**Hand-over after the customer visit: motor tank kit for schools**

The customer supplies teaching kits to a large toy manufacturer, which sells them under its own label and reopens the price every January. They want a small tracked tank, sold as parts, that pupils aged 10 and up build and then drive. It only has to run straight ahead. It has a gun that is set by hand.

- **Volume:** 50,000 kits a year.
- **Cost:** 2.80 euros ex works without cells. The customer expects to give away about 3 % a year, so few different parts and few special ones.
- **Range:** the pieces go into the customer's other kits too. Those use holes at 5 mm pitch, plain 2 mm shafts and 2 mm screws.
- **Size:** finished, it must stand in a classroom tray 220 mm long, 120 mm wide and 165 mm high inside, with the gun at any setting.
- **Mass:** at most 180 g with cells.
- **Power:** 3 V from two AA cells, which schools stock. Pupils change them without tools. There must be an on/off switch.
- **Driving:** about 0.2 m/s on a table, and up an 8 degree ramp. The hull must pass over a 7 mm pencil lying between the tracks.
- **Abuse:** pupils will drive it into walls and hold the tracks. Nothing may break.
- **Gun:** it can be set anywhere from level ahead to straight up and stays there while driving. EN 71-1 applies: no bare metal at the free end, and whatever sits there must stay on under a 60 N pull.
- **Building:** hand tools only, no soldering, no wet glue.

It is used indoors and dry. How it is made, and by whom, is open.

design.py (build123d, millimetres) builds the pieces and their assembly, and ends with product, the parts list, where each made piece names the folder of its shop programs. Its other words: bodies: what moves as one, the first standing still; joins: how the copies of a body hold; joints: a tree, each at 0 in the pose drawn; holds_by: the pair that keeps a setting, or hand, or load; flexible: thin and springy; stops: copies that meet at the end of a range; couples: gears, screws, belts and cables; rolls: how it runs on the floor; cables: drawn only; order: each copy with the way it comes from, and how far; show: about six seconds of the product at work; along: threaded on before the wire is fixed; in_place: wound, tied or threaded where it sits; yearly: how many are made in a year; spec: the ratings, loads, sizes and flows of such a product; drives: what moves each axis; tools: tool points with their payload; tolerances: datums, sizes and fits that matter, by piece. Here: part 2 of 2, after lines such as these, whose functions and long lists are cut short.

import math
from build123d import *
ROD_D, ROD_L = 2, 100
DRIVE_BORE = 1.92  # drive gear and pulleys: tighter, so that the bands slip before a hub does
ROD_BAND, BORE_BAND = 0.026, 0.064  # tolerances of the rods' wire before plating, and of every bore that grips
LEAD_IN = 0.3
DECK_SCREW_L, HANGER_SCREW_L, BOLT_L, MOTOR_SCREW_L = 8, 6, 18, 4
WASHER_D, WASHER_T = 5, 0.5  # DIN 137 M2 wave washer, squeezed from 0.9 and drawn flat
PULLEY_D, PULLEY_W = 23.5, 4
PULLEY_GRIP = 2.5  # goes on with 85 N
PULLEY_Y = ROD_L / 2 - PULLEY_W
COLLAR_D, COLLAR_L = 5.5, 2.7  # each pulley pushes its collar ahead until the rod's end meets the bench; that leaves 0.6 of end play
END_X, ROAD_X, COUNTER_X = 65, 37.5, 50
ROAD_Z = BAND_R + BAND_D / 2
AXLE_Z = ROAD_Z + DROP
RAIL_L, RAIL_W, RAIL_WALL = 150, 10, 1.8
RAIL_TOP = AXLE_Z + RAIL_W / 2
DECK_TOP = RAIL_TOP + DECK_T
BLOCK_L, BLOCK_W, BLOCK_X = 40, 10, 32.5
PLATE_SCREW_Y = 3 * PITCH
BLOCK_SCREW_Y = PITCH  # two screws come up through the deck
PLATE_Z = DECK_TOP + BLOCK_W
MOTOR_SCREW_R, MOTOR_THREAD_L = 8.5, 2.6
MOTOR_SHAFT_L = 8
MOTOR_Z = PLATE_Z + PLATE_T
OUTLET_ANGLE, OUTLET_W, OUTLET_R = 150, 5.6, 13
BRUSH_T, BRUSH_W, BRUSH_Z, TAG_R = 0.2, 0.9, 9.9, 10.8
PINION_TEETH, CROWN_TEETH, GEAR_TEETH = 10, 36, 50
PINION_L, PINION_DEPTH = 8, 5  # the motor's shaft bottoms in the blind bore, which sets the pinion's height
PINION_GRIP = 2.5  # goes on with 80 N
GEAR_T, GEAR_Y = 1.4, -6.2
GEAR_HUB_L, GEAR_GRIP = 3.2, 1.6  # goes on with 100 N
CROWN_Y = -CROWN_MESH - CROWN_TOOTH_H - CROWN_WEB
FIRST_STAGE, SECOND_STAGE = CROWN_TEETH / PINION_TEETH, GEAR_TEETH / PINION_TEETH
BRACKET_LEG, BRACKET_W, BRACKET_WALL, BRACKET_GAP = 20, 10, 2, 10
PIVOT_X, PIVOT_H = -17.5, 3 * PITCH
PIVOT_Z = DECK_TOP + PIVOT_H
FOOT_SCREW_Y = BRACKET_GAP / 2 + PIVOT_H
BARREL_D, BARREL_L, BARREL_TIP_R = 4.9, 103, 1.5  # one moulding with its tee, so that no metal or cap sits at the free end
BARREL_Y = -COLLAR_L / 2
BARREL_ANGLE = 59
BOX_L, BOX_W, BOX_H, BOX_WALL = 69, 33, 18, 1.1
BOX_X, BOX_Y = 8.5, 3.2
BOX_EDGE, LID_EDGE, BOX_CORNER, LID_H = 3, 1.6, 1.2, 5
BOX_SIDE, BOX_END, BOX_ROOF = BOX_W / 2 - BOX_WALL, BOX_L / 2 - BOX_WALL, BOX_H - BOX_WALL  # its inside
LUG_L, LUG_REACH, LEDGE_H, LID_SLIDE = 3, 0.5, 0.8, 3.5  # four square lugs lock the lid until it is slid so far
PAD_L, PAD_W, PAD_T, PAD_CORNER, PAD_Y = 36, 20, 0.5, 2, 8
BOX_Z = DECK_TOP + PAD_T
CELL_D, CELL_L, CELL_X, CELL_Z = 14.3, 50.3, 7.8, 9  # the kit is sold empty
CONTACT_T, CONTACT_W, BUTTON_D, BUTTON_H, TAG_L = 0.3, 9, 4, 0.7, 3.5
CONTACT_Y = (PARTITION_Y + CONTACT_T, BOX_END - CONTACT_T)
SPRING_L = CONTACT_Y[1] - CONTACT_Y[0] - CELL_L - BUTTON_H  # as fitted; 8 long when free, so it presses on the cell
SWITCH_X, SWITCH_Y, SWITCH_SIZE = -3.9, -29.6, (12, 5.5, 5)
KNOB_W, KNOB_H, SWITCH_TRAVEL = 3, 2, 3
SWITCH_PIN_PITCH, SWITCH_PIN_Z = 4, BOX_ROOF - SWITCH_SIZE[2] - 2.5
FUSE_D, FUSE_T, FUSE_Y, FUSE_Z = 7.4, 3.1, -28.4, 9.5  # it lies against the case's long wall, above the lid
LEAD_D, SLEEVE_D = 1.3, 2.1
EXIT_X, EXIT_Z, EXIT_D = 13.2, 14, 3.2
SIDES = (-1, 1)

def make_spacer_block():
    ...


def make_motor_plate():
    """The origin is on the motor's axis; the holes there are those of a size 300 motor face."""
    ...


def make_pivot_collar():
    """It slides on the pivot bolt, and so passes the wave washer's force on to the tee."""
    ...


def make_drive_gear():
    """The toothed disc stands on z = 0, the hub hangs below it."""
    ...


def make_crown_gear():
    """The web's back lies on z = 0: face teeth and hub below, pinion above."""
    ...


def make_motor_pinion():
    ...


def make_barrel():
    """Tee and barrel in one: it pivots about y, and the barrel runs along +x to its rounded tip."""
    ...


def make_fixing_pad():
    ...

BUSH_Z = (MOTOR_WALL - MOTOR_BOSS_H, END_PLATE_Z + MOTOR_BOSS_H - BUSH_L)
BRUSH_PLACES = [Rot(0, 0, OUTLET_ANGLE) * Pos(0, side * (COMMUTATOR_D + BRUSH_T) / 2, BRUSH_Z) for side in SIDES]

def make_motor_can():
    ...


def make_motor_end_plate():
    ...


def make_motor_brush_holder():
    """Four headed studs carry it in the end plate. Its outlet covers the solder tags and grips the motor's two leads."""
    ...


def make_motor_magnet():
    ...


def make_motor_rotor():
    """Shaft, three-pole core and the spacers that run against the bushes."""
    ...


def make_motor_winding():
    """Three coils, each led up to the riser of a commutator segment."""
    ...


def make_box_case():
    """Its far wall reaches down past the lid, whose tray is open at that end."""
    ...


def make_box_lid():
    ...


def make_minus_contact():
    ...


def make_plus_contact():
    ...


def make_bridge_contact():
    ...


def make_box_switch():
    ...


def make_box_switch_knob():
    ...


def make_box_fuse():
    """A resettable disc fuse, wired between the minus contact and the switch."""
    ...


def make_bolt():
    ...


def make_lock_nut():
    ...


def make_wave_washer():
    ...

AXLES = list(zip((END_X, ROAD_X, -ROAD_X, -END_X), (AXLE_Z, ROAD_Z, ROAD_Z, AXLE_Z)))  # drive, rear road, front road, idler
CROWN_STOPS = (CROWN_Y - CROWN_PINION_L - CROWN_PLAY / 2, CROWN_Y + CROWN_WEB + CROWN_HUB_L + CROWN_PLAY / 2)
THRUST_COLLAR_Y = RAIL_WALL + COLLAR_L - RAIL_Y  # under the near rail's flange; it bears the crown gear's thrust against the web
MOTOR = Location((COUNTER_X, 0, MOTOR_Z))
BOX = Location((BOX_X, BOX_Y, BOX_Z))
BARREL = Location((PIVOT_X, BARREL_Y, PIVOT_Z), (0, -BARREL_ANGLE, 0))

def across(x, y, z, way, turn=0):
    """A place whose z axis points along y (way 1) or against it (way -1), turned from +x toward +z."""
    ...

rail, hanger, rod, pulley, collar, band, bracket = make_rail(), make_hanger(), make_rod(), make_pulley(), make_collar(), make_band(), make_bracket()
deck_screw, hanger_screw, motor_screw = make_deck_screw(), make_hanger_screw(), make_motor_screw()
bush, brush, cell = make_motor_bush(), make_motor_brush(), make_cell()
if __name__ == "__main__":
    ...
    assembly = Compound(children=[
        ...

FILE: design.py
        *[across(x, side * (PULLEY_Y - COLLAR_L), z, side) * collar for x, z in AXLES for side in SIDES],  # Collar
        across(COUNTER_X, CROWN_STOPS[1], AXLE_Z, 1) * collar,  # Collar-9
        across(COUNTER_X, CROWN_STOPS[0], AXLE_Z, -1) * collar,  # Collar-10
        across(COUNTER_X, THRUST_COLLAR_Y, AXLE_Z, -1) * collar,  # Collar-11
        across(PIVOT_X, BRACKET_GAP / 2, PIVOT_Z, -1) * make_pivot_collar(),  # Pivot collar-1
        *[Location((0, side * (PULLEY_Y + PULLEY_W / 2), 0), (90, 0, 0)) * band for side in SIDES],  # Band
        across(END_X, GEAR_Y, AXLE_Z, -1, 180 / GEAR_TEETH) * make_drive_gear(),  # Drive gear-1
        across(COUNTER_X, CROWN_Y, AXLE_Z, -1) * make_crown_gear(),  # Crown gear-1
        MOTOR * Location((0, 0, PINION_DEPTH - MOTOR_SHAFT_L - PINION_L), (0, 0, -90)) * make_motor_pinion(),  # Motor pinion-1
        Location((BLOCK_X, 0, DECK_TOP)) * make_spacer_block(),  # Spacer block-1
        Location((COUNTER_X, 0, PLATE_Z)) * make_motor_plate(),  # Motor plate-1
        *[Location((BLOCK_X, side * BLOCK_SCREW_Y, RAIL_TOP), (180, 0, 0)) * deck_screw for side in SIDES],  # Block screw
        *[Location((BLOCK_X, side * PLATE_SCREW_Y, MOTOR_Z)) * deck_screw for side in SIDES],  # Plate screw
        *[Location((COUNTER_X + side * MOTOR_SCREW_R, 0, PLATE_Z), (180, 0, 0)) * motor_screw for side in SIDES],  # Motor screw
        MOTOR * make_motor_can(),  # Motor can-1
        MOTOR * make_motor_end_plate(),  # Motor end plate-1
        MOTOR * make_motor_brush_holder(),  # Motor brush holder-1
        MOTOR * make_motor_magnet(),  # Motor magnet-1
        *[MOTOR * Pos(0, 0, z) * bush for z in BUSH_Z],  # Motor bush
        *[MOTOR * place * brush for place in BRUSH_PLACES],  # Motor brush
        MOTOR * make_motor_rotor(),  # Motor rotor-1
        MOTOR * make_motor_winding(),  # Motor winding-1
        Location((PIVOT_X, -BRACKET_GAP / 2, DECK_TOP), (0, 0, 180)) * bracket,  # Bracket-1
        Location((PIVOT_X, BRACKET_GAP / 2, DECK_TOP)) * bracket,  # Bracket-2
        *[Location((PIVOT_X, side * FOOT_SCREW_Y, DECK_TOP + BRACKET_WALL)) * deck_screw for side in SIDES],  # Bracket screw
        across(PIVOT_X, -BRACKET_GAP / 2 - BRACKET_WALL, PIVOT_Z, -1) * make_bolt(),  # Pivot bolt-1
        across(PIVOT_X, BRACKET_GAP / 2 + BRACKET_WALL, PIVOT_Z, 1) * make_wave_washer(),  # Wave washer-1
        across(PIVOT_X, BRACKET_GAP / 2 + BRACKET_WALL + WASHER_T, PIVOT_Z, 1) * make_lock_nut(),  # Lock nut-1
        BARREL * make_barrel(),  # Barrel-1
        Location((BOX_X, PAD_Y, DECK_TOP)) * make_fixing_pad(),  # Fixing pad-1
        BOX * make_box_case(),  # Battery case-1
        BOX * make_box_lid(),  # Battery lid-1
        BOX * make_box_switch(),  # Switch-1
        BOX * make_box_switch_knob(),  # Switch knob-1
        BOX * make_box_fuse(),  # Fuse-1
        BOX * Pos(-CELL_X, CONTACT_Y[0], CELL_Z) * make_minus_contact(),  # Minus contact-1
        BOX * Pos(CELL_X, CONTACT_Y[0], CELL_Z) * make_plus_contact(),  # Plus contact-1
        BOX * Location((0, CONTACT_Y[1], CELL_Z), (0, 0, 180)) * make_bridge_contact(),  # Bridge contact-1
        BOX * across(-CELL_X, CONTACT_Y[0] + SPRING_L, CELL_Z, 1) * cell,  # Cell-1
        BOX * across(CELL_X, CONTACT_Y[1] - SPRING_L, CELL_Z, -1) * cell,  # Cell-2
    ])


# ---------------------------------------------------------------- product

def copies(name, *numbers):
    return [f"{name}-{n}" for n in numbers]


def put(what, way, travel):
    return {"put": [what] if isinstance(what, str) else what, "from": way, "travel": travel}


def tapping_screw(length, finish="blackened steel"):
    return {"bought": f"JIS B1122 cross recessed pan head tapping screw 2x{length}", "material": "steel", "finish": finish,
            "threads": [{"male": True, "d": 2, "pitch": -0.63, "from": [0, 0, 0], "to": [0, 0, -length]}]}


def machine_screw(length, lock=""):
    return {"bought": f"JIS B1111 cross recessed pan head screw M2x{length}{lock}", "material": "steel", "finish": "nickel",
            "threads": [{"male": True, "d": 2, "pitch": 0.4, "from": [0, 0, 0], "to": [0, 0, -length]}]}


def limits(band, *points):
    """A band that lies evenly about the size of the round face at each of these points."""
    return {"features": [{"at": list(point), "size": [-band / 2, band / 2]} for point in points]}


def at(place, x, y, z):
    return tuple((place * Pos(x, y, z)).position)


def lead(diameter, finish, points, first=None, last=None):
    """A lead through these points, heading at each from the one before to the one after."""
    ways = [Vector(b) - Vector(a) for a, b in zip([points[0], *points[:-1]], [*points[1:], points[-1]])]
    ways[0], ways[-1] = Vector(first or ways[0]), Vector(last or ways[-1])
    return {"d": diameter, "finish": finish, "through": [["frame", list(p), list(w.normalized())] for p, w in zip(points, ways)]}


def knot(x, y, z):
    """Points of an overhand knot that lies flat at this place in the battery box; both of its ends leave toward -y."""
    turns = [k * math.pi / 8 for k in range(6, -7, -1)]
    return [at(BOX, x + math.sin(t) + 2 * math.sin(2 * t), y + math.cos(t) - 2 * math.cos(2 * t), z - LEAD_D * math.sin(3 * t)) for t in turns]


def rod_on_round(x, z, radius, side):
    """The barrel's angle where it lies on a round edge with this centre."""
    dx, dz = x - PIVOT_X, z - PIVOT_Z
    return math.degrees(math.atan2(dz, dx) + side * math.asin((radius + BARREL_D / 2) / math.hypot(dx, dz))) % 360 - BARREL_ANGLE


BARREL_RANGE = [round(rod_on_round(BOX_X - BOX_W / 2 + BOX_EDGE, BOX_Z + BOX_H - BOX_EDGE, BOX_EDGE, 1), 1), round(rod_on_round(-END_X, AXLE_Z, ROD_D / 2, -1), 1)]
UP, DOWN, NEAR, FAR, REAR = [0, 0, 1], [0, 0, -1], [0, -1, 0], [0, 1, 0], [1, 0, 0]
AXLE_NAMES = ["drive axle", "rear road axle", "front road axle", "idler axle"]
AXLE_RODS = ["Drive axle-1", *copies("Axle", 1, 2, 3)]
ON_AXLES = [[*copies("Pulley", 2 * k + 1, 2 * k + 2), *copies("Collar", 2 * k + 1, 2 * k + 2), *rest] for k, rest in enumerate((["Drive gear-1"], [], [], []))]
ROD = {"folder": "rod", "material": "cold-heading steel C10C", "finish": "nickel"}

MOTOR_NAME = "small brushed DC motor 300, 3 V, 3500 rpm, side leads"
MOTOR_RPM, MOTOR_RATED, MOTOR_STALL, GEAR_EFFICIENCY = 3500, 0.0005, 0.0021, 0.8  # stalled through the fuse; 0.0024 without it
RATIO = FIRST_STAGE * SECOND_STAGE
MOTOR_FIXED = ["Motor can-1", "Motor end plate-1", "Motor brush holder-1", "Motor magnet-1", *copies("Motor bush", 1, 2), *copies("Motor brush", 1, 2)]
MOTOR_TURNING = ["Motor rotor-1", "Motor winding-1"]
BOX_NAME = f"battery holder with lid, switch and 0.5 A resettable fuse 2 x AA, clear, {BOX_L} x {BOX_W} x {BOX_H}, 3 V 1 A"
BOX_PARTS = ["Battery case-1", "Switch-1", "Switch knob-1", "Fuse-1", "Minus contact-1", "Plus contact-1", "Bridge contact-1"]

TAG_Y = CONTACT_Y[0] - TAG_L
MOTOR_TAGS, MOTOR_OUTLETS = ([at(MOTOR * place, r, 0, BRUSH_W / 2) for place in BRUSH_PLACES] for r in (TAG_R, OUTLET_R + 1))
# The slider bridges the middle pin to the pin on its side: as drawn to the free one, so the tank stands; slid toward -x to the fuse's
MIDDLE_PIN, LINK_PIN = (at(BOX, SWITCH_X - k * SWITCH_PIN_PITCH, SWITCH_Y, SWITCH_PIN_Z + 0.5) for k in (0, 1))
# Each lead of the box has a slack tail and a knot, twice as wide as its way out, that takes a pull off the solder.
# Outside it is twisted to a lead of the motor under a sleeve, and dips under the laid-back barrel.
RED_SPLICE, BLACK_SPLICE = (25.5, -6.5, 68), (28, -7.5, 68.5)
RED_WAY, BLACK_WAY = (2, 3, -12), (8, 7, -9)
RED_SLEEVE, BLACK_SLEEVE = [RED_SPLICE, (28.5, -3, 58.5), (31, 4.5, 54), (34.5, 8.7, 52)], [BLACK_SPLICE, (32, -4.5, 62), (33, 1.5, 56.5), (34.5, 5.3, 53)]
RED_LEAD = [at(BOX, CELL_X, TAG_Y, CELL_Z), at(BOX, 6, -27.5, 8.5), at(BOX, 6, -30.3, 7.5), at(BOX, 8.5, -31.3, 7.5), *knot(11.7, -29, 9.3),
            at(BOX, EXIT_X, -31.7, 11.7), at(BOX, EXIT_X, -BOX_END, EXIT_Z - 0.8), at(BOX, EXIT_X + 0.2, -BOX_L / 2 - 0.5, EXIT_Z - 0.7),
            (24.5, -35.5, 44.5), (27, -37.5, 54), (31, -34.5, 63.5), (33, -28, 72), (30, -19.5, 76), (26, -11.5, 74), RED_SPLICE]
BLACK_LEAD = [MIDDLE_PIN, at(BOX, -2.5, SWITCH_Y, 6), at(BOX, 1.5, SWITCH_Y, 5), at(BOX, 4, -30.3, 9.5), at(BOX, 7.5, -31, 12.5), *knot(11.3, -28.6, 14.2),
              at(BOX, EXIT_X, -32, EXIT_Z + 0.8), at(BOX, EXIT_X, -BOX_L / 2, EXIT_Z + 0.7),
              (22, -35.7, 47.7), (19.5, -36.5, 55), (15, -33.5, 64), (10, -25, 69.5), (15, -16, 73.5), (22, -12, 73), BLACK_SPLICE]

product = {
    "name": "DIY electric tracked tank kit",
    "yearly": 50000,
    "pieces": {
        "Deck": {"folder": "deck", "material": "ABS", "finish": "#1e9fee plastic"},
        "Rail": {"folder": "rail", "material": "ABS", "finish": "black plastic"},
        "Spacer block": {"folder": "spacer_block", "material": "ABS", "finish": "black plastic"},
        "Motor plate": {"folder": "motor_plate", "material": "ABS", "finish": "black plastic"},
        "Bracket": {"folder": "bracket", "material": "ABS", "finish": "black plastic"},
        "Hanger": {"folder": "hanger", "material": "steel DC01", "finish": "nickel"},
        "Drive axle": ROD,
        "Axle": ROD,
        "Countershaft": ROD,
        "Pulley": {"folder": "pulley", "material": "PP", "finish": "white plastic"},
        "Collar": {"folder": "collar", "material": "HDPE", "finish": "#f5821e plastic"},
        "Pivot collar": {"folder": "pivot_collar", "material": "HDPE", "finish": "#f5821e plastic"},
        "Drive gear": {"folder": "drive_gear", "material": "acetal (POM)", "finish": "#ff5a0a plastic"},
        "Crown gear": {"folder": "crown_gear", "material": "PA6", "finish": "white plastic"},
        "Motor pinion": {"folder": "motor_pinion", "material": "acetal (POM)", "finish": "#f5821e plastic"},
        "Barrel": {"folder": "barrel", "material": "acetal (POM)", "finish": "#ff6414 plastic"},
        "Fixing pad": {"folder": "fixing_pad", "material": "foam", "finish": "white foam"},
        "Band": {"bought": "round rubber drive belt 1.5 mm, endless, 290 long", "material": "rubber NR", "finish": "black rubber", "grams": 0.6, "flexible": True},
        "Deck screw": tapping_screw(DECK_SCREW_L),
        "Bracket screw": tapping_screw(DECK_SCREW_L),
        "Hanger screw": tapping_screw(HANGER_SCREW_L),
        "Block screw": tapping_screw(DECK_SCREW_L),
        "Plate screw": tapping_screw(DECK_SCREW_L, "nickel"),
        "Motor screw": machine_screw(MOTOR_SCREW_L, " with locking patch"),
        "Pivot bolt": machine_screw(BOLT_L),
        "Wave washer": {"bought": "DIN137 M2", "finish": "nickel"},
        "Lock nut": {"bought": "ISO10511 M2", "finish": "nickel"},
        "Cell": {"bought": "CELL AA", "finish": "#c9d6e4 plastic", "grams": 23},
        "Motor can": {"bought": MOTOR_NAME, "material": "steel", "finish": "zinc steel", "grams": 6.5,
                      "threads": [{"male": False, "d": 2, "pitch": 0.4, "from": [side * MOTOR_SCREW_R, 0, 0], "to": [side * MOTOR_SCREW_R, 0, MOTOR_THREAD_L]} for side in SIDES]},
        "Motor end plate": {"bought": MOTOR_NAME, "material": "steel", "finish": "zinc steel", "grams": 1.9},
        "Motor brush holder": {"bought": MOTOR_NAME, "material": "PA6", "finish": "#bfae7c plastic", "grams": 0.5},
        "Motor magnet": {"bought": MOTOR_NAME, "material": "ferrite", "finish": "dark grey", "grams": 5.9},
        "Motor bush": {"bought": MOTOR_NAME, "material": "sintered bronze", "finish": "bronze", "grams": 0.15},
        "Motor brush": {"bought": MOTOR_NAME, "material": "phosphor bronze", "finish": "bronze", "grams": 0.02},
        "Motor rotor": {"bought": MOTOR_NAME, "material": "steel", "finish": "steel", "grams": 3.6},
        "Motor winding": {"bought": MOTOR_NAME, "material": "copper", "finish": "copper", "grams": 1.8},
        "Battery case": {"bought": BOX_NAME, "material": "PC", "finish": "frosted clear", "grams": 9.5},
        "Battery lid": {"bought": BOX_NAME, "material": "PC", "finish": "frosted clear", "grams": 4},
        "Switch": {"bought": BOX_NAME, "material": "steel", "finish": "nickel", "grams": 1},
        "Switch knob": {"bought": BOX_NAME, "material": "acetal (POM)", "finish": "black plastic", "grams": 0.1},
        "Fuse": {"bought": BOX_NAME, "material": "epoxy", "finish": "#f0b400 plastic", "grams": 0.3},  # the disc's coat, which takes glue
        "Minus contact": {"bought": BOX_NAME, "material": "spring steel", "finish": "nickel", "grams": 0.3, "flexible": True},
        "Plus contact": {"bought": BOX_NAME, "material": "steel", "finish": "nickel", "grams": 0.2},
        "Bridge contact": {"bought": BOX_NAME, "material": "spring steel", "finish": "nickel", "grams": 0.7, "flexible": True},
    },
    "tolerances": {
        **{name: limits(ROD_BAND, (ROD_D / 2, 0, ROD_L / 2)) for name in ("Drive axle", "Axle", "Countershaft")},
        "Pulley": limits(BORE_BAND, (DRIVE_BORE / 2, 0, PULLEY_W - PULLEY_GRIP / 2)),
        "Collar": limits(BORE_BAND, (0, 0, COLLAR_L / 2)),
        "Drive gear": limits(BORE_BAND, (0, 0, LEAD_IN + GEAR_GRIP / 2 - GEAR_HUB_L)),
        "Motor pinion": limits(BORE_BAND, (0, 0, PINION_L - PINION_DEPTH + PINION_GRIP / 2)),
        "Rail": limits(BORE_BAND, *[(side * COUNTER_X, RAIL_WALL / 2, -RAIL_W / 2) for side in SIDES]),
    },
    "bodies": {
        # To change the cells, the barrel is swung forward and the battery case is slid toward +y over its detent and lifted; it is listed with the frame
        "frame": ["Rail-1", "Rail-2", "Deck-1"],
        **{name: [rod, *pressed] for name, rod, pressed in zip(AXLE_NAMES, AXLE_RODS, ON_AXLES)},
        "crown gear": ["Crown gear-1"],
        "rotor": [*MOTOR_TURNING, "Motor pinion-1"],
        "barrel": ["Barrel-1"],
        "switch": ["Switch knob-1"],
    },
    "joins": [
        *[[copy, rod, "press"] for rod, pressed in zip(AXLE_RODS, ON_AXLES) for copy in pressed],
        *[[copy, "Countershaft-1", "press"] for copy in ("Rail-1", "Rail-2", "Collar-9", "Collar-10", "Collar-11")],
        ["Motor pinion-1", "Motor rotor-1", "press"],
        ["Battery lid-1", "Battery case-1", "snap"],
        # The pad is tape that sticks with both faces; no glue is put on
        ["Fixing pad-1", "Deck-1", "glue"],
        ["Fixing pad-1", "Battery lid-1", "glue"],
        # The box is bought with its fuse wired and stuck to the wall
        ["Fuse-1", "Battery case-1", "glue"],
    ],
    "joints": [
        *[{"name": name, "type": "hinge", "on": "frame", "moves": name, "at": [x, 0, z], "axis": NEAR} for name, (x, z) in zip(AXLE_NAMES, AXLES)],
        {"name": "crown gear", "type": "hinge", "on": "frame", "moves": "crown gear", "at": [COUNTER_X, CROWN_Y, AXLE_Z], "axis": NEAR},
        {"name": "rotor", "type": "hinge", "on": "frame", "moves": "rotor", "at": [COUNTER_X, 0, MOTOR_Z], "axis": DOWN},
        {"name": "barrel", "type": "hinge", "on": "frame", "moves": "barrel", "at": [PIVOT_X, BARREL_Y, PIVOT_Z], "axis": NEAR, "range": BARREL_RANGE,
         "holds_by": ["Barrel-1", "Bracket-1"]},
        {"name": "switch", "type": "slide", "on": "frame", "moves": "switch", "at": list(at(BOX, SWITCH_X, SWITCH_Y, BOX_H)), "axis": [-1, 0, 0], "range": [0, SWITCH_TRAVEL],
         "holds_by": ["Switch knob-1", "Switch-1"]},
    ],
    "stops": [
        {"joint": "barrel", "at": BARREL_RANGE[0], "between": ["Barrel-1", "Battery case-1"]},
        {"joint": "barrel", "at": BARREL_RANGE[1], "between": ["Barrel-1", "Axle-3"]},
        *[{"joint": "switch", "at": end, "between": ["Switch knob-1", "Switch-1"]} for end in (0, SWITCH_TRAVEL)],
    ],
    "couples": [
        {"follows": "crown gear", "drive": "drive axle", "ratio": -SECOND_STAGE, "between": ["Crown gear-1", "Drive gear-1"]},
        {"follows": "rotor", "drive": "crown gear", "ratio": FIRST_STAGE, "between": ["Motor pinion-1", "Crown gear-1"]},
        # Band-2 does the same over the far pulleys; only the near one is named
        *[{"follows": AXLE_NAMES[k], "drive": "drive axle", "between": [f"Pulley-{2 * k + 1}", "Pulley-1"], "belt": "Band-1"} for k in (1, 2, 3)],
    ],
    "drives": [{"joint": "drive axle", "by": ["Motor can-1", "Motor rotor-1"], "rated": round(MOTOR_RATED * RATIO * GEAR_EFFICIENCY, 3),
                "peak": round(MOTOR_STALL * RATIO * GEAR_EFFICIENCY, 3), "speed": round(6 * MOTOR_RPM / RATIO)}],
    "tools": [{"on": "Barrel-1", "at": list(at(BARREL, BARREL_L, 0, 0)), "payload_kg": 0}],
    # It runs on the bands, which stand 0.5 proud of these pulleys and drive both road axles
    "rolls": {"along": [-1, 0, 0], "wheels": [[AXLE_NAMES[k // 2], f"Pulley-{k + 1}"] for k in range(2, 6)], "driven_by": "rear road axle"},
    # One rail: two AA cells in series, 3 V, 0.06 A on level ground and 0.31 A stalled through the fuse (box and leads bear 1 A).
    # Motor: plus contact > red lead > splice > motor lead > brush; other brush > motor lead > splice > black lead > slide switch > fuse > minus contact.
    # The switch is the stop. There is no driver, brake, encoder or sensor. The fuse holds 0.5 A and trips at 1 A; the splices are sleeved,
    # the motor's tags lie inside its brush holder, and against a wall the tracks slip at half the stall current.
    "cables": [
        lead(LEAD_D, "#c01020 plastic", RED_LEAD, last=RED_WAY),
        lead(LEAD_D, "black plastic", BLACK_LEAD, last=BLACK_WAY),
        lead(SLEEVE_D, "black rubber", RED_SLEEVE, first=RED_WAY),
        lead(SLEEVE_D, "black rubber", BLACK_SLEEVE, first=BLACK_WAY),
        *[lead(LEAD_D, "black plastic", points) for points in zip((RED_SLEEVE[-1], BLACK_SLEEVE[-1]), MOTOR_OUTLETS, MOTOR_TAGS)],
        lead(1, "black plastic", [at(BOX, -CELL_X, TAG_Y, CELL_Z), at(BOX, FUSE_T - BOX_SIDE, FUSE_Y, CELL_Z)]),
        lead(1, "black plastic", [at(BOX, FUSE_T - BOX_SIDE, FUSE_Y - 2, FUSE_Z), LINK_PIN]),
    ],
    "order": [
        {"put": ["Rail-2"]},
        {"group": "countershaft", "steps": [{"put": ["Countershaft-1"]}, put("Collar-9", FAR, 55), put("Crown gear-1", NEAR, 60), put("Collar-10", NEAR, 50), put("Collar-11", NEAR, 20)]},
        put("@countershaft", NEAR, 15),
        put("Rail-1", NEAR, 15),
        {"group": "deck", "steps": [{"put": ["Deck-1"]}, put("Spacer block-1", UP, 15), put(copies("Block screw", 1, 2), DOWN, 15)]},
        put("@deck", UP, 20),
        put(copies("Deck screw", 1, 2, 3, 4), UP, 12),
        put(copies("Hanger", 1, 3), NEAR, 15),
        put(copies("Hanger screw", 1, 2, 3, 4), NEAR, 15),
        put(copies("Hanger", 2, 4), FAR, 15),
        put(copies("Hanger screw", 5, 6, 7, 8), FAR, 15),
        put(copies("Axle", 1, 2, 3), NEAR, 105),
        put("Drive gear-1", REAR, 30),
        put("Drive axle-1", NEAR, 105),
        {"group": "motor", "steps": [{"put": MOTOR_FIXED + MOTOR_TURNING}, put("Motor plate-1", DOWN, 15), put(copies("Motor screw", 1, 2), DOWN, 15), put("Motor pinion-1", DOWN, 10)]},
        put("@motor", UP, 25),
        put(copies("Plate screw", 1, 2), UP, 20),  # now the thrust collar is slid against its rail, and the crown gear's collars to give its teeth their backlash
        put(copies("Collar", 1, 3, 5, 7), NEAR, 10),
        put(copies("Collar", 2, 4, 6, 8), FAR, 10),
        put(copies("Pulley", 1, 3, 5, 7), NEAR, 10),
        put(copies("Pulley", 2, 4, 6, 8), FAR, 10),
        {"put": copies("Band", 1, 2), "in_place": "wound"},  # closed rings, stretched over the pulleys by hand
        put("Fixing pad-1", UP, 25),
        {"group": "battery box", "steps": [{"put": BOX_PARTS}, put(copies("Cell", 1, 2), DOWN, 20), {"put": ["Battery lid-1"], "path": [[0, -LID_SLIDE, 0], [0, 0, -10]]}]},
        put("@battery box", UP, 30),
        {"group": "turret", "steps": [{"put": ["Bracket-1"]}, put("Pivot bolt-1", NEAR, 20), put("Barrel-1", FAR, 20), put("Pivot collar-1", FAR, 12), put("Bracket-2", FAR, 10),
                                      put("Wave washer-1", FAR, 20), put("Lock nut-1", FAR, 20)]},
        put("@turret", UP, 25),
        put(copies("Bracket screw", 1, 2), UP, 20),
    ],
    "show": [
        {"move": {"barrel": 115}, "seconds": 1.2},
        {"move": {"switch": SWITCH_TRAVEL}, "seconds": 0.4},
        {"move": {"drive axle": 720}, "seconds": 2.6, "steady": True},
        {"move": {"switch": 0}, "seconds": 0.4},
        {"move": {"barrel": 0}, "seconds": 1.4},
    ],
    "spec": {"grams": 157, "volts": 3, "size": [2 * (END_X + ROAD_Z), ROD_L, None]},
}
